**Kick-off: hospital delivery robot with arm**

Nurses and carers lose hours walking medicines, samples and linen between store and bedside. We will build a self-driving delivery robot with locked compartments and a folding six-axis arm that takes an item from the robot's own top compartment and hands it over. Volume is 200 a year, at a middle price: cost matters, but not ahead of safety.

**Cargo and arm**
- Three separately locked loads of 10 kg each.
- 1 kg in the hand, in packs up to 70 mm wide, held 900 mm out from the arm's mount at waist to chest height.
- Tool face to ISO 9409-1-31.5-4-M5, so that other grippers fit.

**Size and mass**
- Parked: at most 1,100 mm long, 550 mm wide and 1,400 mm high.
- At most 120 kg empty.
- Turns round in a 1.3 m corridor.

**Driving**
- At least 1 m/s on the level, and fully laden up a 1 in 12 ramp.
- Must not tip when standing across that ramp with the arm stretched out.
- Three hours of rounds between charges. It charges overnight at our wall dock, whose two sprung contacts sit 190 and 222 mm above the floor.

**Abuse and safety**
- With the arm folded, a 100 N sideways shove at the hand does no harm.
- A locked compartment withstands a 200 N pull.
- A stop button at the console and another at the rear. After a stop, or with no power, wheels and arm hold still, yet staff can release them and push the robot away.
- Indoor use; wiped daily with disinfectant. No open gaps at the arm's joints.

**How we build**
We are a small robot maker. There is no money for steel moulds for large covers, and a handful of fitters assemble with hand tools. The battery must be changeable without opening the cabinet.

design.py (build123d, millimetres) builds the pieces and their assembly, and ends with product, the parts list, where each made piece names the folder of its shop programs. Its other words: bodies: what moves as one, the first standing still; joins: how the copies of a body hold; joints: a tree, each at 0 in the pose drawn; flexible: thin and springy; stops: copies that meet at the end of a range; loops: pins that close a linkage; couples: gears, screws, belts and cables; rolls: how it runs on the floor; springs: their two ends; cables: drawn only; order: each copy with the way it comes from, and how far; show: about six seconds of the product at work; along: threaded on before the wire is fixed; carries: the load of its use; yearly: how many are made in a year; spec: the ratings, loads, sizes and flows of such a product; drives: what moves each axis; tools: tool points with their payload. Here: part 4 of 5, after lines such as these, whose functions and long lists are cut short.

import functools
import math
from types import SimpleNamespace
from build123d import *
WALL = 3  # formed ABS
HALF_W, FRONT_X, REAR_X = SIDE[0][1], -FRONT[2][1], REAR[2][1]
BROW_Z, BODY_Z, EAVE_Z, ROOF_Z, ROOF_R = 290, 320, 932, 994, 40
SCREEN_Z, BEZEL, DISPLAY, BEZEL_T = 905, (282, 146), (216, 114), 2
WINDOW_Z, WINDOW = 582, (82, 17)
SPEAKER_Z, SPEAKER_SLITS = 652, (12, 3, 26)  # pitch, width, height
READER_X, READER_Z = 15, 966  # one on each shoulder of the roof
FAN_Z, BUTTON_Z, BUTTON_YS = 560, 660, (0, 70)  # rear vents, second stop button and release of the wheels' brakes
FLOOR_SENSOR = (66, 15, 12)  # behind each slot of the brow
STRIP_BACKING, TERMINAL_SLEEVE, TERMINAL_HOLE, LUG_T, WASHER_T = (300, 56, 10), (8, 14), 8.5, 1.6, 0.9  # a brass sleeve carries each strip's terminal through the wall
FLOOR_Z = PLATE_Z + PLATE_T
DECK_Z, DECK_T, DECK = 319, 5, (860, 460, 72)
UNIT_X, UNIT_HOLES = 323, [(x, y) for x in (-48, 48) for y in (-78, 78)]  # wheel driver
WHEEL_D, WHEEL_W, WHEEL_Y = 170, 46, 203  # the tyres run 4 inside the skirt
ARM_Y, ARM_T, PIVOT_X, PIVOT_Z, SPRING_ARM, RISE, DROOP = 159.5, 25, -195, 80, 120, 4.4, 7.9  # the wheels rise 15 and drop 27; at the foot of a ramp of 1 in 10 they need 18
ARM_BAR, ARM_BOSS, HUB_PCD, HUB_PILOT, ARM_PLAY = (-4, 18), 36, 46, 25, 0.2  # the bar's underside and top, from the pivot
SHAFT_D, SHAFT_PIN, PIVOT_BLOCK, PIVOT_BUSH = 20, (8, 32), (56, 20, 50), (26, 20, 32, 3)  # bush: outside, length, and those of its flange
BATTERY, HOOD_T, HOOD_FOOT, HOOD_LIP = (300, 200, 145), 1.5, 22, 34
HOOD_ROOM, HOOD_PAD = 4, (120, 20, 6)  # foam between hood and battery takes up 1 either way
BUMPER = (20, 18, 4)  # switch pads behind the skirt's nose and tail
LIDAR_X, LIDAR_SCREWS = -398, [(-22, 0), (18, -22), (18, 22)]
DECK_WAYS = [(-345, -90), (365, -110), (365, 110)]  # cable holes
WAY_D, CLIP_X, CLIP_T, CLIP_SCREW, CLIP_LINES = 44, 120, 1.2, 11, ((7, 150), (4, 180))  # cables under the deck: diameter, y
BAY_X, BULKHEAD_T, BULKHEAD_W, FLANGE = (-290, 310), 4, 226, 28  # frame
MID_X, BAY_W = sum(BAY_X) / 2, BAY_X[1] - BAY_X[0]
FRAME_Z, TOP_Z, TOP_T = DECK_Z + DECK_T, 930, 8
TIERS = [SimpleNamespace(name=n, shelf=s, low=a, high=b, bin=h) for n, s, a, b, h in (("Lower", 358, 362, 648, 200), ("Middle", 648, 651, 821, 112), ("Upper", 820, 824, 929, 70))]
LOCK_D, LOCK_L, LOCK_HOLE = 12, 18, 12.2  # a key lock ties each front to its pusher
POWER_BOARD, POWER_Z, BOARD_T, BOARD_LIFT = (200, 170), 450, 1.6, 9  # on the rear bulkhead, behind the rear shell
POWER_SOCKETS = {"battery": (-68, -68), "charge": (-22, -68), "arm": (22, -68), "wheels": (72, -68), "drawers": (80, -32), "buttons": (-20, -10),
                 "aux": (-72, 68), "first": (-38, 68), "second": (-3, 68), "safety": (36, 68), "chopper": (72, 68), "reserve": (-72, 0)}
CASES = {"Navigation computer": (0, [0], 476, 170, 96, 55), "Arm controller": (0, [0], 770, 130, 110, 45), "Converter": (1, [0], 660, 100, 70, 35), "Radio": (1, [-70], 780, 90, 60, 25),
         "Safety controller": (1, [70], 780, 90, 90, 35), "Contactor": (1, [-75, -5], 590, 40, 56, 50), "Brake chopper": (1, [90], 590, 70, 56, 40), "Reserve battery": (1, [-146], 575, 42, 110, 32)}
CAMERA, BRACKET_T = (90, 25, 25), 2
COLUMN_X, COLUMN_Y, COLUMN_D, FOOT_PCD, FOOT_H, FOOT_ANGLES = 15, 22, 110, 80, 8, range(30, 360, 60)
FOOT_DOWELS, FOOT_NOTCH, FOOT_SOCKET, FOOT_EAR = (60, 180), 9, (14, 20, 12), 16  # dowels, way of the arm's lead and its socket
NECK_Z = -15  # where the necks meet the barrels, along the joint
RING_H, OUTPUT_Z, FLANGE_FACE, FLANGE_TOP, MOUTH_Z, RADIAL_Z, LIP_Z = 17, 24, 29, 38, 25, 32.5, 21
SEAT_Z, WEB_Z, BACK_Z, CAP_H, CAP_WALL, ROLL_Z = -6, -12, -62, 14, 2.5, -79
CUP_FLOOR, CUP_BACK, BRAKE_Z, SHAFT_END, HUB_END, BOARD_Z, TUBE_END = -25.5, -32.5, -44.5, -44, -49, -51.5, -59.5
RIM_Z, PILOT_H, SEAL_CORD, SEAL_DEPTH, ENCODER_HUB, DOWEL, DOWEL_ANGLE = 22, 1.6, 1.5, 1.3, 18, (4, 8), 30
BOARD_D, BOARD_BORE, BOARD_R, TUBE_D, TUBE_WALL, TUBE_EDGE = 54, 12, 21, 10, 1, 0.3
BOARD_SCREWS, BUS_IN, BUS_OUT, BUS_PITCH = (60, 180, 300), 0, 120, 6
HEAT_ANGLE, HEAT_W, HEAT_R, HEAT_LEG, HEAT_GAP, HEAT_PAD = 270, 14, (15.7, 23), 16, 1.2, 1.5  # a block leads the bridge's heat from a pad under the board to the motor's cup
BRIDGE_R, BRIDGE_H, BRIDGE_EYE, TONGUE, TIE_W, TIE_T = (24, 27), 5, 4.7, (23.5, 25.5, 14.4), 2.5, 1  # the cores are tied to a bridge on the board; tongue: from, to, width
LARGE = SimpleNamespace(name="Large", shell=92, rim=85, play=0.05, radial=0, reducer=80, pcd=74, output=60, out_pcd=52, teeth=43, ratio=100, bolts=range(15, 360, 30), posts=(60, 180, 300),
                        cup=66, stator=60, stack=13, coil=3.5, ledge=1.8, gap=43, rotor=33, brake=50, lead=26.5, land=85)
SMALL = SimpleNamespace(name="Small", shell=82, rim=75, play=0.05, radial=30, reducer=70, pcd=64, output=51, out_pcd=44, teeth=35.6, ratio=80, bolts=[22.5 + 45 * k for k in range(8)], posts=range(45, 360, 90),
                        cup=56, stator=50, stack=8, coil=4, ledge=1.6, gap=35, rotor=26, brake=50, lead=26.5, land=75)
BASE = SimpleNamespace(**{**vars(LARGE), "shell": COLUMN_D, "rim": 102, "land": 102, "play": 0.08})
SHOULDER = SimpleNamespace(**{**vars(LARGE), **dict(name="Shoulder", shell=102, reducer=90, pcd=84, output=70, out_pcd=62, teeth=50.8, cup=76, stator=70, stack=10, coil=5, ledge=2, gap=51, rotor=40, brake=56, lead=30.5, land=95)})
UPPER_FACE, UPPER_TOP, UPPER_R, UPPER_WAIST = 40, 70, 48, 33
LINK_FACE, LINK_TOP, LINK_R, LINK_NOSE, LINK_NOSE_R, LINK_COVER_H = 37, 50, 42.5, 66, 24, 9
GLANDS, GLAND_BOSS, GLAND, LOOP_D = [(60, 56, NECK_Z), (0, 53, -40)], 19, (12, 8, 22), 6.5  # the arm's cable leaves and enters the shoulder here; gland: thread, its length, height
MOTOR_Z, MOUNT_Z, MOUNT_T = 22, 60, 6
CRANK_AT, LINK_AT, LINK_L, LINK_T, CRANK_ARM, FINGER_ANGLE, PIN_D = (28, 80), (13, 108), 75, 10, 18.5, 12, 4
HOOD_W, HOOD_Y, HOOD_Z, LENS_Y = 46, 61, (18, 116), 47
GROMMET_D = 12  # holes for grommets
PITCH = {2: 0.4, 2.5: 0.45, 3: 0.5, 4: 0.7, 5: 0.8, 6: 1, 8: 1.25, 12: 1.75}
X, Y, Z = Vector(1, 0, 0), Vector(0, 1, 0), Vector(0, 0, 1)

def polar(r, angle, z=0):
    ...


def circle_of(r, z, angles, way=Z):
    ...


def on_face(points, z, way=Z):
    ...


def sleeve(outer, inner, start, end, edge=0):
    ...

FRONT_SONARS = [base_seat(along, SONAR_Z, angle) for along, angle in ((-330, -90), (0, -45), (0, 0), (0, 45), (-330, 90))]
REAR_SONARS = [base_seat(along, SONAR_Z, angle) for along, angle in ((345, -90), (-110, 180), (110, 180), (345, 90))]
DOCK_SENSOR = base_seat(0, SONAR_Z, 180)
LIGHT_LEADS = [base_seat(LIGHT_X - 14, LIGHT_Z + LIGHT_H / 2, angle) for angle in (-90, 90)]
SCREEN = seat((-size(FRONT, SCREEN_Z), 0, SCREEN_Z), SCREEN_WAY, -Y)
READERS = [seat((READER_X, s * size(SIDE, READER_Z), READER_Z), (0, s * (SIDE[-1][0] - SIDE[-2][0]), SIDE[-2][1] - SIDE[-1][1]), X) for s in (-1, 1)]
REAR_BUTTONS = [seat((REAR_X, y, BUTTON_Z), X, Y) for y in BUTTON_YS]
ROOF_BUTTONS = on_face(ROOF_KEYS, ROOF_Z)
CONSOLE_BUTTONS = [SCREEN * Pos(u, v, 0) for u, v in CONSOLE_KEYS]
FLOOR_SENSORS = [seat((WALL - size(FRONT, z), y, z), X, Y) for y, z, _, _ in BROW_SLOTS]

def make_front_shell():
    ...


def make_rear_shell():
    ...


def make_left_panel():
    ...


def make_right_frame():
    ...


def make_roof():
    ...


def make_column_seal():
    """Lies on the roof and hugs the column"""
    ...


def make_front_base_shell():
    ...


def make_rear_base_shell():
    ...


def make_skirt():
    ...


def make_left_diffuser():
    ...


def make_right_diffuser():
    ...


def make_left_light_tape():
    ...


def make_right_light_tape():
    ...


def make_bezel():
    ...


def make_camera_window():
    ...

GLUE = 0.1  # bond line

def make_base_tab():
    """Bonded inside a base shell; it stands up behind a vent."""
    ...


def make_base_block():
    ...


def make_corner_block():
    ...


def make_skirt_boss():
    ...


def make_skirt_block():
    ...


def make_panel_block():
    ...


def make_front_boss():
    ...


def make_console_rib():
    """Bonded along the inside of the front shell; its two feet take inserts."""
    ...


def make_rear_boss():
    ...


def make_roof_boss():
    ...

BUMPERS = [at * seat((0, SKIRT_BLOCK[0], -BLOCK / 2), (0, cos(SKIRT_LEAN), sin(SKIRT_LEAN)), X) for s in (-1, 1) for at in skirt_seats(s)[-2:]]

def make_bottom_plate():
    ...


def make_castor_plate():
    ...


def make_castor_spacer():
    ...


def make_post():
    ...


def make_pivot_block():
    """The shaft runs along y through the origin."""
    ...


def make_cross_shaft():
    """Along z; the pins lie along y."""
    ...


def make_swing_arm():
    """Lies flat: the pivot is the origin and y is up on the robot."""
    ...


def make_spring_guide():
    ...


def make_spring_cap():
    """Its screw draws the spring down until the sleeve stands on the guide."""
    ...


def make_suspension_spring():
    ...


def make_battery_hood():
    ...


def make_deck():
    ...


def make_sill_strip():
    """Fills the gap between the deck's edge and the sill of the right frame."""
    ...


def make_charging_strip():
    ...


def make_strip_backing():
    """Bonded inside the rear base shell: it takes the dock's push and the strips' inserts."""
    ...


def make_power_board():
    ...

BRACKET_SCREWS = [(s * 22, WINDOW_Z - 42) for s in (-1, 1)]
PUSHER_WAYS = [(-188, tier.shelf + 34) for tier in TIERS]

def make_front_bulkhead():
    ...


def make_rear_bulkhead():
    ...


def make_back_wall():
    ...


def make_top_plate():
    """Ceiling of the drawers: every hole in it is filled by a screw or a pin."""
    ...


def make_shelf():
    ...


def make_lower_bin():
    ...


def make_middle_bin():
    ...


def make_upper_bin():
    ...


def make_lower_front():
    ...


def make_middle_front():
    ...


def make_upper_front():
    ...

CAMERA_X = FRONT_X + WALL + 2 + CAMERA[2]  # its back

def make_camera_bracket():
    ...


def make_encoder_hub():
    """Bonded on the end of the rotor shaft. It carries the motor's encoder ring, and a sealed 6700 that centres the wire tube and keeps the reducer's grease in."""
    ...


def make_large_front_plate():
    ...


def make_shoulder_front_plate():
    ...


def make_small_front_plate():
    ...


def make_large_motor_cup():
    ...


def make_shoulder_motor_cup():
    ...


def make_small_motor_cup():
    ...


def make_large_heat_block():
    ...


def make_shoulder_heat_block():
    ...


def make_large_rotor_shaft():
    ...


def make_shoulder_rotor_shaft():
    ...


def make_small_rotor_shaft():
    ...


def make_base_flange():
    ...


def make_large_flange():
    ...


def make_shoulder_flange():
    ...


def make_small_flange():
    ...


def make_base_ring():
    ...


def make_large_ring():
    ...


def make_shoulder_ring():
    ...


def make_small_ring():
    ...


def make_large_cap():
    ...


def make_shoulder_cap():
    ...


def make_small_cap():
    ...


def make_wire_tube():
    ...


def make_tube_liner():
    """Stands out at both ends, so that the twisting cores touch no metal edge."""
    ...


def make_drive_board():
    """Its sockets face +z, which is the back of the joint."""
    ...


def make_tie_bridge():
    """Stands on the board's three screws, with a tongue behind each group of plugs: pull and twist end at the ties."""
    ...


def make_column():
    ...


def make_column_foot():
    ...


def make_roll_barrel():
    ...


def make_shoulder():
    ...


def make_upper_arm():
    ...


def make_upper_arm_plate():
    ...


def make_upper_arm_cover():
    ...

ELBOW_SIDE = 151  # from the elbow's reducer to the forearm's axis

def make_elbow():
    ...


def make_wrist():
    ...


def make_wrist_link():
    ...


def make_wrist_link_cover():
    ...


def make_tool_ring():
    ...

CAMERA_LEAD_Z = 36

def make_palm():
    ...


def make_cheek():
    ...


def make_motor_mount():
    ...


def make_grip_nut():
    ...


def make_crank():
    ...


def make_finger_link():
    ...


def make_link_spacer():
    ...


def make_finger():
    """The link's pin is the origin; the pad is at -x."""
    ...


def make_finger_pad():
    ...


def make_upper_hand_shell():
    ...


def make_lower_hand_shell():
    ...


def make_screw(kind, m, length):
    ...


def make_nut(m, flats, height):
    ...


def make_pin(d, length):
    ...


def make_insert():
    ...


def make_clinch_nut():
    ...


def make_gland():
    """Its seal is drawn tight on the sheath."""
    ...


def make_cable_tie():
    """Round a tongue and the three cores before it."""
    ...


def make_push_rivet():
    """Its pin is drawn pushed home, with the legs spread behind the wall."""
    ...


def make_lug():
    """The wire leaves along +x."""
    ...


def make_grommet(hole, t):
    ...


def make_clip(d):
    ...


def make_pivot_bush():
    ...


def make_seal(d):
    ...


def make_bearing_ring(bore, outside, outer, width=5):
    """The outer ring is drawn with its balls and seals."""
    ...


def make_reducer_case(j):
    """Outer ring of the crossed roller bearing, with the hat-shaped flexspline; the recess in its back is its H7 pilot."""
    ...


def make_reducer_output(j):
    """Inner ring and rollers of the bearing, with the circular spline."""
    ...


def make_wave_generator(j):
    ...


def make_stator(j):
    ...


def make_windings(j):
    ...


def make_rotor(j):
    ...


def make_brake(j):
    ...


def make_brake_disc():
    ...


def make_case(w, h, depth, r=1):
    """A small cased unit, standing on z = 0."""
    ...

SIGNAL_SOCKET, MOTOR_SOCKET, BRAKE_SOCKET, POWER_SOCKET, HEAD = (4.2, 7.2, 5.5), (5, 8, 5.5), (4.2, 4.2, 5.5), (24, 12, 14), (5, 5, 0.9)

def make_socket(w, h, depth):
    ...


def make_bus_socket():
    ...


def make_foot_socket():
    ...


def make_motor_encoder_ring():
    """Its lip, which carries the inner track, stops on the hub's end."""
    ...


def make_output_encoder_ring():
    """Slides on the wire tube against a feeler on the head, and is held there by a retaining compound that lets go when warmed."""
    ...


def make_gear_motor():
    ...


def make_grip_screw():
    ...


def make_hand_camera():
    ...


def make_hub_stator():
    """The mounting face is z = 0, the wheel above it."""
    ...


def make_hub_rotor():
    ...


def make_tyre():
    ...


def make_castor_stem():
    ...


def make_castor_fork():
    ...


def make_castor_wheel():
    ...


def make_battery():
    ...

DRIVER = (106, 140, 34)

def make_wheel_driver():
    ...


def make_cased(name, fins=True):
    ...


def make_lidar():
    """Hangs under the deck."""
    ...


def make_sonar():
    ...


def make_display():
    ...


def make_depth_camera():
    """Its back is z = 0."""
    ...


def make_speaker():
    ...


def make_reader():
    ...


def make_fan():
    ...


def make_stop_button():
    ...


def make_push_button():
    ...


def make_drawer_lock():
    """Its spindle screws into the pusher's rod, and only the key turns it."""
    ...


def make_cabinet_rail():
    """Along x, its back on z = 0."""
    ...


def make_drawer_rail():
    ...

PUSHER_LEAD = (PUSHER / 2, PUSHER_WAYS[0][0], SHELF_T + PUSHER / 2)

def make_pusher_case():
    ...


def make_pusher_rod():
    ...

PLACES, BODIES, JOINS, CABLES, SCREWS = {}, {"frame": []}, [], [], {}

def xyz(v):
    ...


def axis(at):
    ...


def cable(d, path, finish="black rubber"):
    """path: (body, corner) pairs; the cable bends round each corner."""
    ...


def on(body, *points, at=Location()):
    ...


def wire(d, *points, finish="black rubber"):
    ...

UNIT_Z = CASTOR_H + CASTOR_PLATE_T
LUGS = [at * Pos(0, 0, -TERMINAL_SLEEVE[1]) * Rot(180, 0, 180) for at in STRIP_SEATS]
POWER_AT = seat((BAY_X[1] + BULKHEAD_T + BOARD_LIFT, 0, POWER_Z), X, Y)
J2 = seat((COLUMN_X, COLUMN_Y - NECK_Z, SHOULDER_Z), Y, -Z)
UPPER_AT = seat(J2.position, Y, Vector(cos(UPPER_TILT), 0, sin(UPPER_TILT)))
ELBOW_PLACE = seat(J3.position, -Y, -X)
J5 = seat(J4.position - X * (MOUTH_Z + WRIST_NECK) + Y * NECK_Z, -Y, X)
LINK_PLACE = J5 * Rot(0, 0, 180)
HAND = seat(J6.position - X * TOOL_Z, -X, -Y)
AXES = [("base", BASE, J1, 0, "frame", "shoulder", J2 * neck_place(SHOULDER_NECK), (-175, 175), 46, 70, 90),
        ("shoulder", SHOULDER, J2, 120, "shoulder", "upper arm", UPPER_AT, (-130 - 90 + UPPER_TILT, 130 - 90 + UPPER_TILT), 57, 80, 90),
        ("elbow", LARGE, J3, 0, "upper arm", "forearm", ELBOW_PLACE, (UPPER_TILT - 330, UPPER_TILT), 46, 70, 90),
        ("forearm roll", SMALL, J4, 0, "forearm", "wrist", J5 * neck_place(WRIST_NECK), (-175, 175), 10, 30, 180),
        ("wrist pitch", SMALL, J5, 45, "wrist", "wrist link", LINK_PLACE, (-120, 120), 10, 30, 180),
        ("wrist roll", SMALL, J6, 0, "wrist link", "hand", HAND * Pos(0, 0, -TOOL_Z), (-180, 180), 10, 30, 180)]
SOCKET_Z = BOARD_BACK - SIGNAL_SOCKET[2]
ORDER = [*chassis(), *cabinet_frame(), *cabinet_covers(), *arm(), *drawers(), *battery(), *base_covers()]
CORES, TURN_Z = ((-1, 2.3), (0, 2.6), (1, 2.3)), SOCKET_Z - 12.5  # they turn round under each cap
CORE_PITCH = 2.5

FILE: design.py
def cores(path):
    """path: (body, corner), or (body, corner, step from core to core) at a socket. Elsewhere the cores lie across each bend."""
    points, steps = [Vector(p[1]) for p in path], []
    for k, (_, _, *given) in enumerate(path):
        normal = (points[k] - points[k - 1]).cross(points[k + 1] - points[k]) if 0 < k < len(path) - 1 else Vector()
        step = given[0] if given else (normal if normal.length > 1 else steps[-1]).normalized() * CORE_PITCH
        steps.append(-step if steps and step.dot(steps[-1]) < 0 else step)
    for side, d in CORES:
        cable(d, [(body, p + step * side) for (body, *_), p, step in zip(path, points, steps)], "grey rubber")


def bus(k, angle, *heights):
    """Points behind the sockets of a joint's drive board."""
    _, _, at, turn, fixed, *_ = AXES[k]
    step = (at * Rot(0, 0, angle + turn)).y_axis.direction * BUS_PITCH
    return [(*p, step) for p in on(fixed, *(polar(BOARD_R, angle + turn, z) for z in heights), at=at)]


def through_joint(k):
    """From a board's outgoing sockets along the wire tube, where the cores twist."""
    _, _, at, _, fixed, moved, *_ = AXES[k]
    out = bus(k, BUS_OUT, SOCKET_Z, TURN_Z)
    return out + [(*p, out[0][2].normalized() * CORE_PITCH) for p in on(fixed, Z * TURN_Z, Z * (TUBE_END + 25), at=at)] + on(moved, Z * OUTPUT_Z, at=at)


def plug(name, x, shift=0, rise=0):
    """On a socket of the power board, and straight out from it."""
    u, v = POWER_SOCKETS[name]
    return [Vector(out, u + shift, POWER_Z + v + rise) for out in (POWER_AT.position.X + BOARD_T + POWER_SOCKET[2], x)]


def riser(way, angle, *heights, r=14):
    """Through one of the deck's cable holes."""
    return [Vector(*DECK_WAYS[way]) + polar(r, angle, z) for z in heights]


def case_port(name, y, side, run, copy=0):
    """A socket in the top (+1) or bottom (-1) of a cased unit, and a point straight out from it."""
    end, ys, z, _, h, depth = CASES[name]
    x = BAY_X[end] + (2 * end - 1) * (BULKHEAD_T + depth / 2)
    return [(x, ys[copy] + y, z + side * (h / 2 + out)) for out in (0, run)]


def case_face(name, y, z, x, copy=0):
    """A socket in the face of a unit on the rear bulkhead, and a point straight out from it."""
    _, ys, middle, *_, depth = CASES[name]
    return [(out, ys[copy] + y, middle + z) for out in (BAY_X[1] + BULKHEAD_T + depth, x)]


def behind(button, run, u=0):
    """On a button's terminals, and straight back from them."""
    return [(button * Pos(u, 0, -30 - out)).position for out in (0, run)]


def clipped(line, s):
    """Forward under the deck, clear of the battery's way."""
    d, y = CLIP_LINES[line]
    return [(x, s * y, DECK_Z - CLIP_T - d / 2 - drop) for x, drop in ((255, 55), (190, 0), (-190, 0), (-245, 55))]


def arm_cables():
    (x0, y0, z0), (x1, y1, z1), top, plate = *GLANDS, UPPER_TOP + BACK_Z - TURN_Z, TOP_Z + TOP_T
    leaves, enters = on("shoulder", (x0, y0 - GLAND[1], z0), (x1, y1 - GLAND[1], z1), at=J2)
    cable(LOOP_D, [leaves, *on("shoulder", *((x, y0 + GLAND[2] + 3.5 * LOOP_D, z) for x, _, z in GLANDS), at=J2), enters], "grey rubber")
    trunk = ((385, plate + CLIP_T + 3.5), (200, plate + CLIP_T + 3.5), (120, plate + 3.8), (COLUMN_X + FOOT_SOCKET[0] / 2, plate + 3.8))
    wire(7, *plug("arm", 385), *((x, COLUMN_Y, z) for x, z in trunk), finish="grey rubber")
    foot = [("frame", (COLUMN_X, COLUMN_Y, plate + FOOT_SOCKET[2] + rise), Y * BUS_PITCH) for rise in (0, 6)]
    ways = [foot + bus(0, BUS_IN, SOCKET_Z - 8, SOCKET_Z),
            through_joint(0) + on("shoulder", (x0, 0, z0), at=J2) + [(*leaves, axis(J2) * 2)],
            [(*enters, J2.x_axis.direction * 2)] + on("shoulder", (x1, 33.5, z1), (x1, 33.5, TURN_Z), at=J2) + bus(1, BUS_IN, TURN_Z, SOCKET_Z),
            through_joint(1) + on("upper arm", Z * top, at=UPPER_AT) + bus(2, BUS_IN, TURN_Z, SOCKET_Z),
            through_joint(2) + on("forearm", Z * ELBOW_SIDE, (40, 0, ELBOW_SIDE), at=ELBOW_PLACE) + bus(3, BUS_IN, ROLL_Z - 8, SOCKET_Z),
            through_joint(3) + on("wrist", (66, 0, NECK_Z), (52, 0, -23), (33, 0, -23), (33, 0, TURN_Z), at=J5) + bus(4, BUS_IN, TURN_Z, SOCKET_Z),
            through_joint(4) + on("wrist link", (0, 0, LINK_TOP + 2), (LINK_NOSE - 1, 0, LINK_TOP + 2), (LINK_NOSE - 1, 0, NECK_Z + BOARD_R), at=LINK_PLACE) + bus(5, BUS_IN, SOCKET_Z - 12, SOCKET_Z),
            through_joint(5) + on("hand", Z * MOTOR_Z, at=HAND)]
    for way in ways:
        cores(way)
    cable(2.5, on("hand", (0, 11, CAMERA_LEAD_Z), (0, 30, CAMERA_LEAD_Z), (0, LENS_Y, 75), (0, LENS_Y, HOOD_Z[1] - 20), at=HAND))


def base_cables():
    driver_x, driver_z, way_x, plug_x, plug_z = DRIVER[0] / 2 - UNIT_X, UNIT_Z + 16, DECK_WAYS[1][0], BATTERY[0] / 2 + 12, FLOOR_Z + 104
    for shift, finish in ((-3, "red rubber"), (3, "black rubber")):  # 6 mm2 each
        wire(5, (plug_x, shift - 22, plug_z), (215, shift - 22, plug_z), (way_x + 8, shift - 104, 200), (way_x + 8, shift - 104, 352), *plug("battery", way_x + 8, shift)[::-1], finish=finish)
    wire(3, (plug_x, -8, plug_z), (215, -8, plug_z), (way_x + 3, -94, 200), (way_x + 3, -94, 345), *plug("battery", way_x + 3, 8)[::-1])  # CAN and the low-charge contact
    wire(7, *plug("wheels", way_x + 10), *riser(2, 0, 350, 265, r=10), *clipped(0, 1), (-235, 22, 215), (-235, 22, driver_z), (driver_x, 22, driver_z), finish="red rubber")
    for s in (-1, 1):
        cable(7, on("frame", (driver_x, s * 55, driver_z), (-240, s * 55, driver_z), (-205, s * 118, 104), (-150, s * 118, 104))
              + on("swing arms", (-60, s * 118, WHEEL_D / 2), (0, s * 118, WHEEL_D / 2), (0, s * (ARM_Y + ARM_T / 2 - 6), WHEEL_D / 2)))
    for at, shift, finish in zip(LUGS, (3, -3), ("black rubber", "red rubber")):
        wire(3.5, *plug("charge", way_x - 4, shift), *((way_x - 4, shift - 99, z) for z in (345, 270)), *((at * Pos(u, 0, 2.1)).position for u in (50, 14)), finish=finish)
    # sonars, dock sensor and light tapes hang on one 12 V and RS485 line
    back = lambda at, run, u=0: (at * Pos(u, 0, -18 - run)).position
    ring = [*REAR_SONARS[:1:-1], DOCK_SENSOR, *REAR_SONARS[1::-1], *FRONT_SONARS]
    wire(3, *case_port("Navigation computer", -70, -1, 20), *riser(0, 90, 345, 270, r=15), (-330, 150, 250), back(ring[-1], 25, 3) + Z * 50, back(ring[-1], 25, 3), back(ring[-1], 0, 3))
    for a, b in zip(ring, ring[1:]):
        far = (a.position - b.position).length > 400
        wire(3, back(a, 0, 3), back(a, 22, 3), *([(280, -160, 200), (-270, -160, 200)] if far else []), back(b, 22, -3), back(b, 0, -3))
    for at, sonar in zip(LIGHT_LEADS, FRONT_SONARS[::4]):
        wire(2.5, at.position, (at * Pos(0, 0, -40)).position, (sonar * Pos(0, 4, -40)).position, (sonar * Pos(0, 4, -18)).position)


def safety_cables():
    safety, over = "Safety controller", TOP_Z + TOP_T + 8
    for k, name in enumerate(("first", "second")):  # each contactor: its two poles and its break contact to the board, coil and mirror contact to the controller
        for shift in (-4, 4):
            wire(5, *plug(name, 384, shift), *case_face("Contactor", 2 * shift, -15, 384, k)[::-1], finish="red rubber")
        wire(2.5, *plug(name, 350, 9), *case_port("Contactor", 15, -1, 16, k)[::-1])
        wire(3.5, *case_face("Contactor", 0, 15, 378, k), *case_face(safety, 10 * k - 35, -32, 378)[::-1])
    wire(5, *plug("chopper", 374), *case_face("Brake chopper", -5, -15, 374)[::-1], finish="red rubber")
    wire(4, *plug("safety", 376, -5), *case_face(safety, -12, -32, 376)[::-1])
    wire(4, *behind(REAR_BUTTONS[0], 30), *case_face(safety, -35, -10, 371)[::-1])
    wire(3, *behind(REAR_BUTTONS[1], 18), (383, BUTTON_YS[1], 480), *plug("buttons", 383, 8, 2)[::-1])
    for button, y, start in ((ROOF_BUTTONS[0], 86, case_port(safety, 16, 1, 25)), (ROOF_BUTTONS[1], 92, [*plug("buttons", 392, 3, 2), (392, 92, 480)])):
        wire(4, *start, (max(Vector(start[1]).X, 356), y, 900), (max(Vector(start[1]).X, 356), y, over), (-100, y, over), *behind(button, ROOF_Z - 30 - over)[::-1])
    for button, y, start in ((CONSOLE_BUTTONS[0], 98, [*plug("buttons", 398, -5), (398, 98, 470), (398, 98, 760)]), (CONSOLE_BUTTONS[1], 103, case_face(safety, 33, 30, 364))):
        wire(3, *start, (364, y, 900), (364, y, over), (-335, y, over), (-335, y, 880), *behind(button * Pos(0, 0, GLUE + BEZEL_T), 16)[::-1])
    # protective stop, in sheathed two-core cable: the scanner has a line of its own; the front pads and the floor sensors are in series, and so are the rear pads
    wire(4, (LIDAR_X, 3, DECK_Z), (LIDAR_X, 3, 350), *riser(0, 45, 350, 250, r=15), *clipped(1, 1)[::-1], *riser(2, 130, 250, 700, r=11), *case_face(safety, 38, -32, 378)[::-1])
    edge = lambda pad, s, run: pad.position + axis(pad) * BUMPER[2] / 2 + Y * s * (BUMPER[0] / 2 + run)
    port = lambda sensor, u: [(sensor * Pos(u, 4, GLUE + FLOOR_SENSOR[2] + run)).position for run in (0, 14)]
    middle, left, right = FLOOR_SENSORS
    for a, b in zip(BUMPERS, BUMPERS[2:]):
        wire(3, edge(a, 1, 0), edge(b, -1, 0))
    for pad, s, way in ((BUMPERS[0], -1, [*riser(0, 315, 200, 345, r=15), *port(left, -20)[::-1]]), (BUMPERS[3], 1, [*riser(2, 240, 200, 700, r=12), *case_face(safety, 25, -32, 378)[::-1]])):
        corner = edge(pad, s, 20)
        wire(3, edge(pad, s, 0), corner, (s * 415, corner.Y, corner.Z), (s * 415, corner.Y, 150), *way)
    for a, b in ((left, middle), (middle, right)):
        wire(3, *port(a, -10), *port(b, -20)[::-1])
    wire(3, *port(right, -10), (-400, 105, 420), (-400, 105, 700), (-350, 80, 860), (-350, 80, over), (364, 80, over), *case_face(safety, 10, 30, 364)[::-1])


def cabinet_cables():
    nav, controller = "Navigation computer", "Arm controller"
    for k, (tier, (y, z)) in enumerate(zip(TIERS, PUSHER_WAYS)):
        x, low, level = 352 + 5 * k, tier.shelf + PUSHER_LEAD[2], POWER_Z + POWER_SOCKETS["drawers"][1]
        wire(3, *plug("drawers", x, 4 * k - 4), (x, -160, level), *([(x, -160, z - 40)] if k else []), (x, y, z), (250, y, z), (90, y, low), (MID_X + PUSHER_LEAD[0], y, low))
    wire(5, *plug("aux", 392), (392, -72, 610), *case_face("Converter", -35, -15, 392)[::-1], finish="red rubber")
    wire(7, *case_face("Converter", -35, 15, 392), (392, -100, 610), (392, -100, 420), *riser(1, 270, 360, 265, r=12), *clipped(0, -1), *riser(0, 0, 260, 355, r=12), *case_port(nav, 40, -1, 35)[::-1], finish="red rubber")
    wire(3.5, *case_port("Converter", -40, 1, 20), *case_port("Radio", 20, -1, 18)[::-1])
    wire(4, *case_port("Reserve battery", 11, -1, 20), *plug("reserve", 364)[::-1])
    for y, finish in ((-2, "red rubber"), (2, "black rubber")):
        wire(1.6, *case_face("Converter", y - 15, -25, 394), (394, y - 15, 500), (REAR_X - WALL - 12, y - 15, 500), (REAR_X - WALL - 12, y - 15, FAN_Z - 40), finish=finish)
        wire(1.6, *case_port(controller, y, -1, 63), (FRONT_X + WALL + GLUE + 16, y, SPEAKER_Z), finish=finish)
    wire(4, *case_port("Radio", -35, -1, 30), *riser(1, 180, 640, 250, r=14), *clipped(1, -1), *riser(0, 0, 245, 345, r=0), *case_port(nav, -20, -1, 22)[::-1], finish="blue rubber")
    wire(3, *case_port(nav, -45, -1, 15), *riser(0, 270, 350, 200), (-345, -50, 170), (-UNIT_X - 5, -50, 160), (-UNIT_X - 5, -50, UNIT_Z + DRIVER[2]), finish="blue rubber")
    wire(4, (LIDAR_X, -3, DECK_Z), (LIDAR_X, -3, 350), *case_port(nav, 0, -1, 35)[::-1])
    for at, y in zip(FLOOR_SENSORS, (20, -58, 70)):
        wire(3, *((at * Pos(20, 4, GLUE + FLOOR_SENSOR[2] + run)).position for run in (0, 25)), *case_port(nav, y, -1, 25)[::-1])
    wire(5, *case_port(nav, 55, 1, 40), *case_port(controller, 55, -1, 40)[::-1])
    wire(3.5, *case_port(nav, -70, 1, 30), (CAMERA_X - 12, -75, 545), (CAMERA_X - 12, -75, WINDOW_Z), (CAMERA_X - 12, -CAMERA[0] / 2, WINDOW_Z))
    wire(5, *case_port(controller, 0, 1, 30), *((SCREEN * Pos(0, 0, z)).position for z in (-60, GLUE - 16)))
    for s, reader in zip((-1, 1), READERS):
        wire(3, *case_port(controller, s * 40, 1, 40), *((x, s * y, z) for x, y, z in ((-335, 70, 900), (-335, 145, 955), (READER_X - 60, 145, 955))), *((reader * Pos(0, 0, z)).position for z in (-25, GLUE)))


arm_cables()
base_cables()
safety_cables()
cabinet_cables()


def copies(piece, shape):
    return [at * shape for at in PLACES[piece]]


def made(folder, material, finish):
    return {"folder": folder, "material": material, "finish": finish}


def thread(d, seats, depth, male=False, pitch=None):
    return [{"male": male, "d": d, "pitch": pitch or PITCH[d], "from": xyz(at.position), "to": xyz(at.position - axis(at) * depth)} for at in seats]


def unit(name, material=None, finish=None, grams=None, threads=None):
    return {key: value for key, value in dict(bought=name, material=material, finish=finish, grams=grams, threads=threads).items() if value}


if __name__ == "__main__":
    assembly = Compound(children=[
        *copies("Bottom plate", make_bottom_plate()),  # Bottom plate
        *copies("Castor plate", make_castor_plate()),  # Castor plate
        *copies("Castor wheel", make_castor_wheel()),  # Castor wheel
        *copies("Castor stem", make_castor_stem()),  # Castor stem
        *copies("Castor fork", make_castor_fork()),  # Castor fork
        *copies("Nut M12", make_nut(12, 18, 10.8)),  # Nut M12
        *copies("Castor spacer", make_castor_spacer()),  # Castor spacer
        *copies("Button screw M6x16", make_screw("button", 6, 16)),  # Button screw M6x16
        *copies("Cross shaft", make_cross_shaft()),  # Cross shaft
        *copies("Swing arm", make_swing_arm()),  # Swing arm
        *copies("Pivot block", make_pivot_block()),  # Pivot block
        *copies("Hub motor stator", make_hub_stator()),  # Hub motor stator
        *copies("Hub motor rotor", make_hub_rotor()),  # Hub motor rotor
        *copies("Tyre", make_tyre()),  # Tyre
        *copies("Pivot bush", make_pivot_bush()),  # Pivot bush
        *copies("Cap screw M6x35", make_screw("cap", 6, 35)),  # Cap screw M6x35
        *copies("Pivot pin", make_pin(*SHAFT_PIN)),  # Pivot pin
        *copies("Spring guide", make_spring_guide()),  # Spring guide
        *copies("Suspension spring", make_suspension_spring()),  # Suspension spring
        *copies("Spring cap", make_spring_cap()),  # Spring cap
        *copies("Cap screw M6x80", make_screw("cap", 6, 80)),  # Cap screw M6x80
        *copies("Battery", make_battery()),  # Battery
        *copies("Battery hood", make_battery_hood()),  # Battery hood
        *copies("Hood pad", make_case(*HOOD_PAD, 0)),  # Hood pad
        *copies("Button screw M5x8", make_screw("button", 5, 8)),  # Button screw M5x8
        *copies("Wheel driver", make_wheel_driver()),  # Wheel driver
        *copies("Button screw M4x8", make_screw("button", 4, 8)),  # Button screw M4x8
        *copies("Power board", make_power_board()),  # Power board
        *copies("Power socket", make_socket(*POWER_SOCKET)),  # Power socket
        *copies("Power board spacer", sleeve(8, 4.3, 0, BOARD_LIFT)),  # Power board spacer
        *copies("Post", make_post()),  # Post
        *copies("Button screw M8x20", make_screw("button", 8, 20)),  # Button screw M8x20
        *copies("Deck", make_deck()),  # Deck
        *copies("Deck grommet", make_grommet(WAY_D, DECK_T)),  # Deck grommet
        *copies("Cable clip 7", make_clip(7)),  # Cable clip 7
        *copies("Cable clip 4", make_clip(4)),  # Cable clip 4
        *copies("Base block", make_base_block()),  # Base block
        *copies("Corner block", make_corner_block()),  # Corner block
        *copies("Bumper pad", make_case(*BUMPER, 2)),  # Bumper pad
        *copies("Front base shell", make_front_base_shell()),  # Front base shell
        *copies("Base tab", make_base_tab()),  # Base tab
        *copies("Black screw M4x12", make_screw("button", 4, 12)),  # Black screw M4x12
        *copies("Insert", make_insert()),  # Insert
        *copies("Sonar", make_sonar()),  # Sonar
        *copies("Left light tape", make_left_light_tape()),  # Left light tape
        *copies("Left diffuser", make_left_diffuser()),  # Left diffuser
        *copies("Right light tape", make_right_light_tape()),  # Right light tape
        *copies("Right diffuser", make_right_diffuser()),  # Right diffuser
        *copies("Button screw M4x12", make_screw("button", 4, 12)),  # Button screw M4x12
        *copies("Rear base shell", make_rear_base_shell()),  # Rear base shell
        *copies("Dock sensor", make_sonar()),  # Dock sensor
        *copies("Charging strip", make_charging_strip()),  # Charging strip
        *copies("Strip backing", make_strip_backing()),  # Strip backing
        *copies("Countersunk screw M4x12", make_screw("countersunk", 4, 12)),  # Countersunk screw M4x12
        *copies("Countersunk screw M4x25", make_screw("countersunk", 4, 25)),  # Countersunk screw M4x25
        *copies("Terminal sleeve", sleeve(TERMINAL_SLEEVE[0], 4.3, -TERMINAL_SLEEVE[1], 0)),  # Terminal sleeve
        *copies("Lug", make_lug()),  # Lug
        *copies("Spring washer", sleeve(7.6, 4.1, 0, WASHER_T)),  # Spring washer
        *copies("Nut M4", make_nut(4, 7, 3.2)),  # Nut M4
        *copies("Skirt", make_skirt()),  # Skirt
        *copies("Skirt block", make_skirt_block()),  # Skirt block
        *copies("Skirt boss", make_skirt_boss()),  # Skirt boss
        *copies("Black screw M4x16", make_screw("button", 4, 16)),  # Black screw M4x16
        *copies("Push rivet", make_push_rivet()),  # Push rivet
        *copies("Laser scanner", make_lidar()),  # Laser scanner
        *copies("Button screw M4x10", make_screw("button", 4, 10)),  # Button screw M4x10
        *copies("Front bulkhead", make_front_bulkhead()),  # Front bulkhead
        *copies("Rear bulkhead", make_rear_bulkhead()),  # Rear bulkhead
        *copies("Cap screw M5x10", make_screw("cap", 5, 10)),  # Cap screw M5x10
        *copies("Grommet", make_grommet(GROMMET_D, BULKHEAD_T)),  # Grommet
        *copies("Back wall", make_back_wall()),  # Back wall
        *copies("Button screw M4x6", make_screw("button", 4, 6)),  # Button screw M4x6
        *copies("Top plate", make_top_plate()),  # Top plate
        *copies("Foot dowel", make_pin(6, 2 * TOP_T)),  # Foot dowel
        *copies("Foot socket", make_foot_socket()),  # Foot socket
        *copies("Cap screw M5x12", make_screw("cap", 5, 12)),  # Cap screw M5x12
        *copies("Navigation computer", make_cased("Navigation computer")),  # Navigation computer
        *copies("Arm controller", make_cased("Arm controller")),  # Arm controller
        *copies("Converter", make_cased("Converter")),  # Converter
        *copies("Radio", make_cased("Radio")),  # Radio
        *copies("Safety controller", make_cased("Safety controller", False)),  # Safety controller
        *copies("Contactor", make_cased("Contactor", False)),  # Contactor
        *copies("Brake chopper", make_cased("Brake chopper")),  # Brake chopper
        *copies("Reserve battery", make_cased("Reserve battery", False)),  # Reserve battery
        *copies("Camera bracket", make_camera_bracket()),  # Camera bracket
        *copies("Depth camera", make_depth_camera()),  # Depth camera
        *copies("Button screw M3x6", make_screw("button", 3, 6)),  # Button screw M3x6
        *copies("Cabinet rail", make_cabinet_rail()),  # Cabinet rail
        *copies("Front shell", make_front_shell()),  # Front shell
        *copies("Bezel", make_bezel()),  # Bezel
        *copies("Display", make_display()),  # Display
        *copies("Front boss", make_front_boss()),  # Front boss
        *copies("Console rib", make_console_rib()),  # Console rib
        *copies("Floor sensor", make_case(*FLOOR_SENSOR, 2)),  # Floor sensor
        *copies("Camera window", make_camera_window()),  # Camera window
        *copies("Speaker", make_speaker()),  # Speaker
        *copies("Rear shell", make_rear_shell()),  # Rear shell
        *copies("Rear boss", make_rear_boss()),  # Rear boss
        *copies("Fan", make_fan()),  # Fan
        *copies("Button screw M4x35", make_screw("button", 4, 35)),  # Button screw M4x35
        *copies("Stop button", make_stop_button()),  # Stop button
        *copies("Stop button nut", sleeve(20, 16, 0, 4, 0.4)),  # Stop button nut
        *copies("Push button", make_push_button()),  # Push button
        *copies("Push button nut", make_nut(16, 19, 3)),  # Push button nut
        *copies("Left panel", make_left_panel()),  # Left panel
        *copies("Panel block", make_panel_block()),  # Panel block
        *copies("Right frame", make_right_frame()),  # Right frame
        *copies("Sill strip", make_sill_strip()),  # Sill strip
        *copies("Roof", make_roof()),  # Roof
        *copies("Roof boss", make_roof_boss()),  # Roof boss
        *copies("Card reader", make_reader()),  # Card reader
        *copies("Column seal", make_column_seal()),  # Column seal
        *copies("Button screw M4x14", make_screw("button", 4, 14)),  # Button screw M4x14
        *copies("Elbow", make_elbow()),  # Elbow
        *copies("Large cap", make_large_cap()),  # Large cap
        *copies("Cap screw M3x8", make_screw("cap", 3, 8)),  # Cap screw M3x8
        *copies("Roll barrel", make_roll_barrel()),  # Roll barrel
        *copies("Small rotor shaft", make_small_rotor_shaft()),  # Small rotor shaft

        *copies("Small motor cup", make_small_motor_cup()),  # Small motor cup
        *copies("Small front plate", make_small_front_plate()),  # Small front plate
        *copies("Small rotor", make_rotor(SMALL)),  # Small rotor
        *copies("Small stator", make_stator(SMALL)),  # Small stator
        *copies("Bearing 6803 inner", make_bearing_ring(17, 26, False)),  # Bearing 6803 inner
        *copies("Bearing 6803 outer", make_bearing_ring(17, 26, True)),  # Bearing 6803 outer
        *copies("Bearing 6802 inner", make_bearing_ring(15, 24, False)),  # Bearing 6802 inner
        *copies("Bearing 6802 outer", make_bearing_ring(15, 24, True)),  # Bearing 6802 outer
        *copies("Bearing 6700 inner", make_bearing_ring(TUBE_D - 0.01, 15, False, 4)),  # Bearing 6700 inner
        *copies("Bearing 6700 outer", make_bearing_ring(TUBE_D - 0.01, 15, True, 4)),  # Bearing 6700 outer
        *copies("Drive board", make_drive_board()),  # Drive board
        *copies("Bus socket", make_bus_socket()),  # Bus socket
        *copies("Signal socket", make_socket(*SIGNAL_SOCKET)),  # Signal socket
        *copies("Motor socket", make_socket(*MOTOR_SOCKET)),  # Motor socket
        *copies("Brake socket", make_socket(*BRAKE_SOCKET)),  # Brake socket
        *copies("Encoder head", make_case(*HEAD, 0.2)),  # Encoder head
        *copies("Tie bridge", make_tie_bridge()),  # Tie bridge
        *copies("Bridge sleeve", sleeve(4.5, 2.7, 0, BRIDGE_H)),  # Bridge sleeve
        *copies("Cable tie", make_cable_tie()),  # Cable tie
        *copies("Small windings", make_windings(SMALL)),  # Small windings
        *copies("Wave washer", sleeve(23.3, 21.2, 0, 0.5)),  # Wave washer
        *copies("Brake", make_brake(LARGE)),  # Brake
        *copies("Brake disc", make_brake_disc()),  # Brake disc
        *copies("Small brake", make_brake(SMALL)),  # Small brake
        *copies("Small brake disc", make_brake_disc()),  # Small brake disc
        *copies("Encoder hub", make_encoder_hub()),  # Encoder hub
        *copies("Motor encoder ring", make_motor_encoder_ring()),  # Motor encoder ring
        *copies("Board spacer", sleeve(4.5, 2.7, 0, BRAKE_Z - BOARD_Z)),  # Board spacer
        *copies("Cap screw M2.5x30", make_screw("cap", 2.5, 30)),  # Cap screw M2.5x30
        *copies("Small reducer case", make_reducer_case(SMALL)),  # Small reducer case
        *copies("Small reducer output", make_reducer_output(SMALL)),  # Small reducer output
        *copies("Small wave generator", make_wave_generator(SMALL)),  # Small wave generator
        *copies("Small flange", make_small_flange()),  # Small flange
        *copies("Wire tube", make_wire_tube()),  # Wire tube
        *copies("Tube liner", make_tube_liner()),  # Tube liner
        *copies("Cap screw M3x30", make_screw("cap", 3, 30)),  # Cap screw M3x30
        *copies("Small ring", make_small_ring()),  # Small ring
        *copies("Seal 75", make_seal(SMALL.land)),  # Seal 75
        *copies("Seal 85", make_seal(LARGE.land)),  # Seal 85
        *copies("Seal 95", make_seal(SHOULDER.land)),  # Seal 95
        *copies("Seal 102", make_seal(BASE.land)),  # Seal 102
        *copies("Link dowel", make_pin(*DOWEL)),  # Link dowel
        *copies("Cap screw M3x10", make_screw("cap", 3, 10)),  # Cap screw M3x10
        *copies("Output encoder ring", make_output_encoder_ring()),  # Output encoder ring
        *copies("Countersunk screw M3x8", make_screw("countersunk", 3, 8)),  # Countersunk screw M3x8
        *copies("Wrist", make_wrist()),  # Wrist
        *copies("Small cap", make_small_cap()),  # Small cap
        *copies("Wrist link", make_wrist_link()),  # Wrist link
        *copies("Wrist link cover", make_wrist_link_cover()),  # Wrist link cover
        *copies("Motor mount", make_motor_mount()),  # Motor mount
        *copies("Grip motor", make_gear_motor()),  # Grip motor
        *copies("Grip screw", make_grip_screw()),  # Grip screw
        *copies("Grip nut", make_grip_nut()),  # Grip nut
        *copies("Cheek", make_cheek()),  # Cheek
        *copies("Cap screw M2x6", make_screw("cap", 2, 6)),  # Cap screw M2x6
        *copies("Cap screw M2.5x8", make_screw("cap", 2.5, 8)),  # Cap screw M2.5x8
        *copies("Finger", make_finger()),  # Finger
        *copies("Finger pad", make_finger_pad()),  # Finger pad
        *copies("Finger link", make_finger_link()),  # Finger link
        *copies("Finger pin", make_pin(PIN_D, 30)),  # Finger pin
        *copies("Link spacer", make_link_spacer()),  # Link spacer
        *copies("Link pin", make_pin(PIN_D, 32)),  # Link pin
        *copies("Crank", make_crank()),  # Crank
        *copies("Tool ring", make_tool_ring()),  # Tool ring
        *copies("Upper hand shell", make_upper_hand_shell()),  # Upper hand shell
        *copies("Countersunk screw M3x10", make_screw("countersunk", 3, 10)),  # Countersunk screw M3x10
        *copies("Tool dowel", make_pin(5, 12)),  # Tool dowel
        *copies("Palm", make_palm()),  # Palm
        *copies("Cap screw M4x10", make_screw("cap", 4, 10)),  # Cap screw M4x10
        *copies("Hand camera", make_hand_camera()),  # Hand camera
        *copies("Lower hand shell", make_lower_hand_shell()),  # Lower hand shell
        *copies("Cap screw M3x6", make_screw("cap", 3, 6)),  # Cap screw M3x6
        *copies("Column", make_column()),  # Column
        *copies("Shoulder", make_shoulder()),  # Shoulder
        *copies("Gland", make_gland()),  # Gland
        *copies("Large heat block", make_large_heat_block()),  # Large heat block
        *copies("Shoulder heat block", make_shoulder_heat_block()),  # Shoulder heat block
        *copies("Heat pad", make_case(HEAT_R[1] - HEAT_R[0], HEAT_W, HEAT_PAD, 0.5)),  # Heat pad
        *copies("Cap screw M2.5x20", make_screw("cap", 2.5, 20)),  # Cap screw M2.5x20
        *copies("Large rotor shaft", make_large_rotor_shaft()),  # Large rotor shaft
        *copies("Large motor cup", make_large_motor_cup()),  # Large motor cup
        *copies("Large front plate", make_large_front_plate()),  # Large front plate
        *copies("Large rotor", make_rotor(LARGE)),  # Large rotor
        *copies("Large stator", make_stator(LARGE)),  # Large stator
        *copies("Large windings", make_windings(LARGE)),  # Large windings
        *copies("Large reducer case", make_reducer_case(LARGE)),  # Large reducer case
        *copies("Large reducer output", make_reducer_output(LARGE)),  # Large reducer output
        *copies("Large wave generator", make_wave_generator(LARGE)),  # Large wave generator
        *copies("Base flange", make_base_flange()),  # Base flange
        *copies("Base ring", make_base_ring()),  # Base ring
        *copies("Column foot", make_column_foot()),  # Column foot
        *copies("Shoulder rotor shaft", make_shoulder_rotor_shaft()),  # Shoulder rotor shaft
        *copies("Shoulder motor cup", make_shoulder_motor_cup()),  # Shoulder motor cup
        *copies("Shoulder front plate", make_shoulder_front_plate()),  # Shoulder front plate
        *copies("Shoulder rotor", make_rotor(SHOULDER)),  # Shoulder rotor
        *copies("Shoulder stator", make_stator(SHOULDER)),  # Shoulder stator
        *copies("Shoulder windings", make_windings(SHOULDER)),  # Shoulder windings
        *copies("Shoulder brake", make_brake(SHOULDER)),  # Shoulder brake
        *copies("Shoulder brake disc", make_brake_disc()),  # Shoulder brake disc
        *copies("Shoulder reducer case", make_reducer_case(SHOULDER)),  # Shoulder reducer case
        *copies("Shoulder reducer output", make_reducer_output(SHOULDER)),  # Shoulder reducer output
        *copies("Shoulder wave generator", make_wave_generator(SHOULDER)),  # Shoulder wave generator
        *copies("Shoulder flange", make_shoulder_flange()),  # Shoulder flange
        *copies("Shoulder ring", make_shoulder_ring()),  # Shoulder ring
        *copies("Shoulder cap", make_shoulder_cap()),  # Shoulder cap
        *copies("Large flange", make_large_flange()),  # Large flange
        *copies("Large ring", make_large_ring()),  # Large ring
        *copies("Upper arm", make_upper_arm()),  # Upper arm
        *copies("Upper arm plate", make_upper_arm_plate()),  # Upper arm plate
        *copies("Upper arm cover", make_upper_arm_cover()),  # Upper arm cover
        *copies("Cap screw M6x18", make_screw("cap", 6, 18)),  # Cap screw M6x18
        *copies("Shelf", make_shelf()),  # Shelf
        *copies("Pusher case", make_pusher_case()),  # Pusher case
        *copies("Pusher rod", make_pusher_rod()),  # Pusher rod
        *copies("Clinch nut", make_clinch_nut()),  # Clinch nut
        *copies("Lower bin", make_lower_bin()),  # Lower bin
        *copies("Lower front", make_lower_front()),  # Lower front
        *copies("Drawer rail", make_drawer_rail()),  # Drawer rail
        *copies("Button screw M4x5", make_screw("button", 4, 5)),  # Button screw M4x5
        *copies("Stud", make_pin(4, 8)),  # Stud
        *copies("Drawer lock", make_drawer_lock()),  # Drawer lock
        *copies("Drawer lock nut", make_nut(LOCK_D, 14, 3)),  # Drawer lock nut
        *copies("Middle bin", make_middle_bin()),  # Middle bin
        *copies("Middle front", make_middle_front()),  # Middle front
        *copies("Upper bin", make_upper_bin()),  # Upper bin
        *copies("Upper front", make_upper_front()),  # Upper front
    ])

product = {
    "name": "Hospital delivery robot with a folding arm",
    "yearly": 200,
    "pieces": {
        "Bottom plate": made("bottom_plate", "mild steel S235", "black paint"),
        "Castor plate": made("castor_plate", "mild steel S235", "zinc steel"),
        "Castor wheel": unit("swivel castor 65 x 25 polyurethane, offset 22, stem M12 x 20, 60 kg", "polyurethane on nylon", "dark grey rubber", 70),
        "Castor stem": unit("swivel castor 65 x 25 polyurethane, offset 22, stem M12 x 20, 60 kg", "zinc steel", "zinc steel", 130, thread(12, [Pos(0, 0, 20)], 20, True)),
        "Castor fork": unit("swivel castor 65 x 25 polyurethane, offset 22, stem M12 x 20, 60 kg", "zinc steel", "zinc steel", 170),
        "Nut M12": unit("ISO4032 M12"),
        "Castor spacer": made("castor_spacer", "aluminium 6061-T6", "aluminium"),
        "Cross shaft": made("cross_shaft", "hardened shaft steel", "bright steel"),
        "Swing arm": made("swing_arm", "aluminium 6061-T6", "aluminium"),
        "Pivot block": made("pivot_block", "aluminium 6061-T6", "aluminium"),
        "Hub motor stator": unit("hub motor 170, 24 V 200 W, 9 N m, with encoder and holding brake", "steel and copper", "dark grey paint", 1900, thread(6, circle_of(HUB_PCD / 2, 0, range(45, 360, 90), -Z), 13)),
        "Hub motor rotor": unit("hub motor 170, 24 V 200 W, 9 N m, with encoder and holding brake", "aluminium", "black paint", 1250),
        "Tyre": unit("hub motor 170, 24 V 200 W, 9 N m, with encoder and holding brake", "rubber", "black rubber", 450),
        "Pivot bush": unit("flanged sintered bush 20 x 26 x 20, flange 32 x 3", "sintered bronze", "bronze", 34),
        "Pivot pin": unit("ISO2338 8x32"),
        "Spring guide": made("spring_guide", "stainless steel 303", "stainless steel"),
        "Suspension spring": made("suspension_spring", "spring steel", "blackened steel"),
        "Spring cap": made("spring_cap", "aluminium 6061-T6", "aluminium"),
        "Battery": unit("lithium iron phosphate battery 25.6 V 35 Ah with protection board, thermistor, handles and a contact that opens at 10 % charge", "cells in a plastic case", "#2d5fa8 plastic", 9000),
        "Battery hood": made("battery_hood", "aluminium 5052-H32", "aluminium"),
        "Hood pad": unit("self-adhesive EPDM foam strip 20 x 6, 120 long", "foam", "black rubber", 2),
        "Wheel driver": unit("two-channel servo driver 24 V 2 x 15 A, CAN, with safe torque off; its brake outputs are fed only by its run and release inputs", "aluminium", "black paint", 450),
        "Power board": made("power_board", "FR4", "green"),
        "Power socket": unit("board socket with its plug, 2 poles of 41 A and 4 signal poles; a coding key gives each place its own", "tinned brass in nylon", "green plastic", 12),
        "Power board spacer": unit("spacer sleeve 4.3 x 8 x 9", "nylon", "white plastic", 0.3),
        "Post": made("post", "mild steel S235", "zinc steel"),
        "Deck": made("deck", "aluminium 5052-H32", "aluminium"),
        "Deck grommet": unit("rubber grommet for a 44 mm hole, 44 x 40, 5 mm panel", "rubber", "black rubber", 3.5),
        "Cable clip 7": unit("nylon P-clip 7 mm, 10 wide, M4", "nylon", "black plastic", 0.7),
        "Cable clip 4": unit("nylon P-clip 4 mm, 10 wide, M4", "nylon", "black plastic", 0.7),
        "Base block": made("base_block", "aluminium 6061-T6", "aluminium"),
        "Corner block": made("corner_block", "aluminium 6061-T6", "aluminium"),
        "Bumper pad": unit("pressure-sensitive safety switch pad 20 x 18 x 4, 24 V, opens at 25 N", "plastic", "black plastic", 3),
        "Front base shell": made("front_base_shell", "ABS", "white plastic"),
        "Base tab": made("base_tab", "ABS", "white plastic"),
        "Insert": unit("INSERT M4x6"),
        "Sonar": unit("ultrasonic sensor 14 mm, 12 V 0.2 W, RS485", "plastic", "black plastic", 8),
        "Left light tape": unit("blue LED tape 8 mm, 12 V 2 W, left lead", "flexible board", "#4fb8ff plastic", 5),
        "Left diffuser": made("left_diffuser", "resin", "#9fdcff plastic"),
        "Right light tape": unit("blue LED tape 8 mm, 12 V 2 W, right lead", "flexible board", "#4fb8ff plastic", 5),
        "Right diffuser": made("right_diffuser", "resin", "#9fdcff plastic"),
        "Rear base shell": made("rear_base_shell", "ABS", "white plastic"),
        "Dock sensor": unit("infrared docking receiver 14 mm, 12 V 0.2 W, RS485", "plastic", "black plastic", 8),
        "Charging strip": made("charging_strip", "brass C360", "nickel"),
        "Strip backing": made("strip_backing", "ABS", "white plastic"),
        "Terminal sleeve": unit("spacer sleeve 4.3 x 8 x 14", "brass", "nickel", 4.2),
        "Lug": unit("bare ring terminal 2.5 mm2, M4", "copper, tinned", "tin", 1.2),
        "Spring washer": unit("spring lock washer M4, DIN 127 B, 4.1 x 7.6 x 0.9", "zinc steel", "zinc steel", 0.2),
        "Nut M4": unit("ISO4032 M4"),
        "Skirt": made("skirt", "ABS", "#a9a9b4 plastic"),
        "Skirt block": made("skirt_block", "ABS", "white plastic"),
        "Skirt boss": made("skirt_boss", "ABS", "white plastic"),
        "Push rivet": unit("nylon push rivet for a hole of 3, grip 6 to 7.5", "nylon", "black plastic", 0.1),
        "Laser scanner": unit("safety laser scanner 12 V 4 W, 25 m, with two safe outputs for a protective field of up to 3 m", "plastic", "black plastic", 250, thread(4, on_face(LIDAR_SCREWS, 0), 8)),
        "Front bulkhead": made("front_bulkhead", "aluminium 5052-H32", "aluminium"),
        "Rear bulkhead": made("rear_bulkhead", "aluminium 5052-H32", "aluminium"),
        "Grommet": unit("rubber grommet for a 12 mm hole, 12 x 8, 4 mm panel", "rubber", "black rubber", 0.8),
        "Back wall": made("back_wall", "aluminium 5052-H32", "aluminium"),
        "Top plate": made("top_plate", "aluminium 6061-T6", "aluminium"),
        "Foot dowel": unit("ISO2338 6x16"),
        "Foot socket": unit("keyed flange socket with its plug, 2 poles of 30 A and 4 signal poles", "tinned brass in nylon", "black plastic", 8),
        "Navigation computer": unit("fanless navigation computer 12 V 45 W with inertial sensor", "aluminium", "dark grey paint", 1400),
        "Arm controller": unit("arm and vision controller 12 V 25 W, CAN", "aluminium", "dark grey paint", 700),
        "Converter": unit("DC converter 24 V to 12 V 120 W", "aluminium", "dark grey paint", 320),
        "Radio": unit("WLAN and 4G router 12 V 5 W with inner aerials", "aluminium", "dark grey paint", 160),
        "Safety controller": unit("two-channel safety controller 24 V 4 W, 12 safe inputs, 4 safe outputs of 4 A, with contactor feedback and a CAN watchdog", "plastic", "yellow plastic", 220),
        "Contactor": unit("DC contactor 60 A, coil 24 V 4 W, with a mirror contact and a break contact", "plastic", "black plastic", 190),
        "Brake chopper": unit("brake chopper, 31 V threshold, with a resistor of 2.2 ohm for 500 J", "aluminium", "dark grey paint", 240),
        "Reserve battery": unit("lithium iron phosphate battery 25.6 V 0.7 Ah, 3 A, with protection board, fuse and its own charger for a 24 V supply", "cells in a plastic case", "#2d5fa8 plastic", 250),
        "Camera bracket": made("camera_bracket", "aluminium 5052-H32", "aluminium"),
        "Depth camera": unit("depth camera 90 x 25 x 25, USB 5 V 2 W", "aluminium", "dark grey paint", 75, thread(3, on_face([(y, 0) for y, _ in BRACKET_SCREWS], 0, -Z), 6)),
        "Cabinet rail": unit("side-mounted drawer slide 35 x 10 x 400, travel 280, 20 kg", "zinc steel", "zinc steel", 171),
        "Front shell": made("front_shell", "ABS", "white plastic"),
        "Bezel": made("bezel", "acrylic", "black plastic"),
        "Display": unit("touch display 10 inch, 12 V 6 W", "glass", "#56718c plastic", 420),
        "Front boss": made("front_boss", "ABS", "white plastic"),
        "Console rib": made("console_rib", "ABS", "white plastic"),
        "Floor sensor": unit("time-of-flight floor sensor 12 V 0.5 W, looks 20 degrees down, RS485 and a contact that opens without floor", "plastic", "black plastic", 12),
        "Camera window": made("camera_window", "acrylic", "black plastic"),
        "Speaker": unit("voice speaker, 50 across, 8 ohm 1 W", "steel", "black paint", 30),
        "Rear shell": made("rear_shell", "ABS", "white plastic"),
        "Rear boss": made("rear_boss", "aluminium 6061-T6", "aluminium"),
        "Fan": unit("axial fan 80 x 80 x 25, 12 V 2 W, 64 m3/h", "plastic", "black plastic", 80),
        "Stop button": unit("low emergency stop switch 16 mm, 29 mm head, 24 V 2 A, 2 NC", "pa6", "red plastic", 16, thread(16, [Pos(0, 0, -0.5)], 13, True, 1)),
        "Stop button nut": unit("fixing ring M16 x 1", "pa6", "grey plastic", 1.5, thread(16, [Pos(0, 0, 4)], 4, False, 1)),
        "Push button": unit("panel push button 16 mm, 24 V 2 A", "stainless steel", "stainless steel", 14, thread(16, [Pos(0, 0, -0.5)], 20, True, 1)),
        "Push button nut": unit("panel nut M16 x 1", "brass", "nickel", 3, thread(16, [Pos(0, 0, 3)], 3, False, 1)),
        "Left panel": made("left_panel", "ABS", "white plastic"),
        "Panel block": made("panel_block", "ABS", "white plastic"),
        "Right frame": made("right_frame", "ABS", "white plastic"),
        "Sill strip": made("sill_strip", "ABS", "white plastic"),
        "Roof": made("roof", "ABS", "#a9a9b4 plastic"),
        "Roof boss": made("roof_boss", "ABS", "white plastic"),
        "Card reader": unit("card reader 54 x 30, USB 5 V 0.5 W", "plastic", "black plastic", 12),
        "Column seal": made("column_seal", "rubber EPDM", "grey rubber"),
        "Elbow": made("elbow", "aluminium A356", "white paint"),
        "Large cap": made("large_cap", "PA12", "white paint"),
        "Roll barrel": made("roll_barrel", "aluminium 6061-T6", "white paint"),
        "Small rotor shaft": made("small_rotor_shaft", "aluminium 7075-T6", "aluminium"),
        "Small motor cup": made("small_motor_cup", "aluminium 6061-T6", "aluminium"),
        "Small front plate": made("small_front_plate", "aluminium 6061-T6", "aluminium"),
        "Small rotor": unit("frameless torque motor 50 x 8, bore 26, 24 V 60 W, 0.25 N m, 0.07 N m per A", "steel ring with neodymium magnets", "nickel", 33),
        "Small stator": unit("frameless torque motor 50 x 8, bore 26, 24 V 60 W, 0.25 N m, 0.07 N m per A", "laminated silicon steel", "steel", 40),
        "Bearing 6803 inner": unit("BEARING 6803"),
        "Bearing 6803 outer": unit("BEARING 6803"),
        "Bearing 6802 inner": unit("BEARING 6802"),
        "Bearing 6802 outer": unit("BEARING 6802"),
        "Bearing 6700 inner": unit("sealed ball bearing 6700-2RS, 10 x 15 x 4", "bearing steel", "bright steel", 0.7),
        "Bearing 6700 outer": unit("sealed ball bearing 6700-2RS, 10 x 15 x 4", "bearing steel", "bright steel", 1.2),
        "Drive board": made("drive_board", "FR4", "green"),
        "Bus socket": unit("single-pole board socket with its 2 mm plug, 25 A; pin for plus, sleeve for minus", "gilt brass in nylon", "black plastic", 0.3),
        "Signal socket": unit("keyed board socket 4 poles with its plug, 2 A", "tinned brass in nylon", "white plastic", 0.2),
        "Motor socket": unit("keyed board socket 3 poles with its plug, 8 A", "tinned brass in nylon", "white plastic", 0.5),
        "Brake socket": unit("keyed board socket 2 poles with its plug, 2 A", "tinned brass in nylon", "white plastic", 0.1),
        "Encoder head": unit("nonius encoder chip iC-MU, DFN16 5 x 5, 5 V, SPI", "tinned copper in epoxy", "black plastic", 0.1),
        "Tube liner": unit("thin-wall sleeving 8 x 7.5, 92 long", "nylon", "white plastic", 0.6),
        "Tie bridge": made("tie_bridge", "PA12", "black plastic"),
        "Bridge sleeve": unit("spacer sleeve 2.7 x 4.5 x 5", "brass", "brass", 0.4),
        "Cable tie": {**unit("cable tie 2.5 x 100, nylon, 80 N", "pa66", "white plastic", 0.3), "flexible": True},
        "Small windings": unit("frameless torque motor 50 x 8, bore 26, 24 V 60 W, 0.25 N m, 0.07 N m per A", "copper, potted", "copper", 43),
        "Wave washer": unit("wave washer for a bearing of 24 mm, 1.5 high when free", "spring steel", "blackened steel", 0.2),
        "Brake": unit("thin spring-applied brake 0.6 N m, 24 V 5 W, bore 14, 50 x 12", "steel", "black paint", 105),
        "Brake disc": unit("thin spring-applied brake 0.6 N m, 24 V 5 W, bore 14, 50 x 12", "steel and friction lining", "grey steel", 10),
        "Small brake": unit("thin spring-applied brake 0.3 N m, 24 V 5 W, bore 14, 50 x 12", "steel", "black paint", 105),
        "Small brake disc": unit("thin spring-applied brake 0.3 N m, 24 V 5 W, bore 14, 50 x 12", "steel and friction lining", "grey steel", 10),
        "Encoder hub": made("encoder_hub", "aluminium 7075-T6", "aluminium"),
        "Motor encoder ring": unit("nonius encoder disc 30 for iC-MU, 32 pole pairs, seat 18", "steel and ferrite", "dark grey plastic", 10),
        "Board spacer": unit("spacer sleeve 2.7 x 4.5 x 7", "brass", "brass", 0.6),
        "Small reducer case": unit("strain wave reducer, hat unit 14 with crossed roller bearing, 80 to 1, 10 N m, 30 peak", "alloy steel", "grey steel", 235),
        "Small reducer output": unit("strain wave reducer, hat unit 14 with crossed roller bearing, 80 to 1, 10 N m, 30 peak", "bearing steel", "bright steel", 180, thread(3, circle_of(SMALL.out_pcd / 2, OUTPUT_Z, SMALL.bolts), 7)),
        "Small wave generator": unit("strain wave reducer, hat unit 14 with crossed roller bearing, 80 to 1, 10 N m, 30 peak", "bearing steel", "bright steel", 35),
        "Small flange": made("small_flange", "aluminium 6061-T6", "aluminium"),
        "Wire tube": made("wire_tube", "stainless steel 304", "stainless steel"),
        "Small ring": made("small_ring", "ABS", "#c4c4cc plastic"),
        **{f"Seal {j.land}": unit(f"ORING {j.land}x{SEAL_CORD}", "rubber NBR") for j in (SMALL, LARGE, SHOULDER, BASE)},
        "Link dowel": unit("ISO2338 4x8"),
        "Output encoder ring": unit("nonius encoder disc 30 for iC-MU, 32 pole pairs, bore 10", "steel and ferrite", "dark grey plastic", 9),
        "Wrist": made("wrist", "aluminium A356", "white paint"),
        "Small cap": made("small_cap", "PA12", "white paint"),
        "Wrist link": made("wrist_link", "aluminium A356", "white paint"),
        "Wrist link cover": made("wrist_link_cover", "PA12", "white paint"),
        "Motor mount": made("motor_mount", "aluminium 6061-T6", "aluminium"),
        "Grip motor": unit("brushless gear motor 22 mm with driver and encoder, 24 V 10 W, 0.2 N m, lead screw M6 x 1", "steel", "steel", 85, thread(2, on_face([(0, s * 8.5) for s in (-1, 1)], MOUNT_Z), 4)),
        "Grip screw": unit("brushless gear motor 22 mm with driver and encoder, 24 V 10 W, 0.2 N m, lead screw M6 x 1", "stainless steel", "stainless steel", 10, thread(6, [Pos(0, 0, 98)], 34, True)),
        "Grip nut": made("grip_nut", "brass C360", "brass"),
        "Cheek": made("cheek", "aluminium 5052-H32", "aluminium"),
        "Finger": made("finger", "PA12", "white paint"),
        "Finger pad": made("finger_pad", "rubber NBR", "white rubber"),
        "Finger link": made("finger_link", "aluminium 6061-T6", "#44464c anodised aluminium"),
        "Finger pin": unit("hardened dowel pin 4 m6 x 30, steel, ISO 8734", "hardened steel", "bright steel", 3),
        "Link spacer": made("link_spacer", "acetal (POM)", "black plastic"),
        "Link pin": unit("hardened dowel pin 4 m6 x 32, steel, ISO 8734", "hardened steel", "bright steel", 3.2),
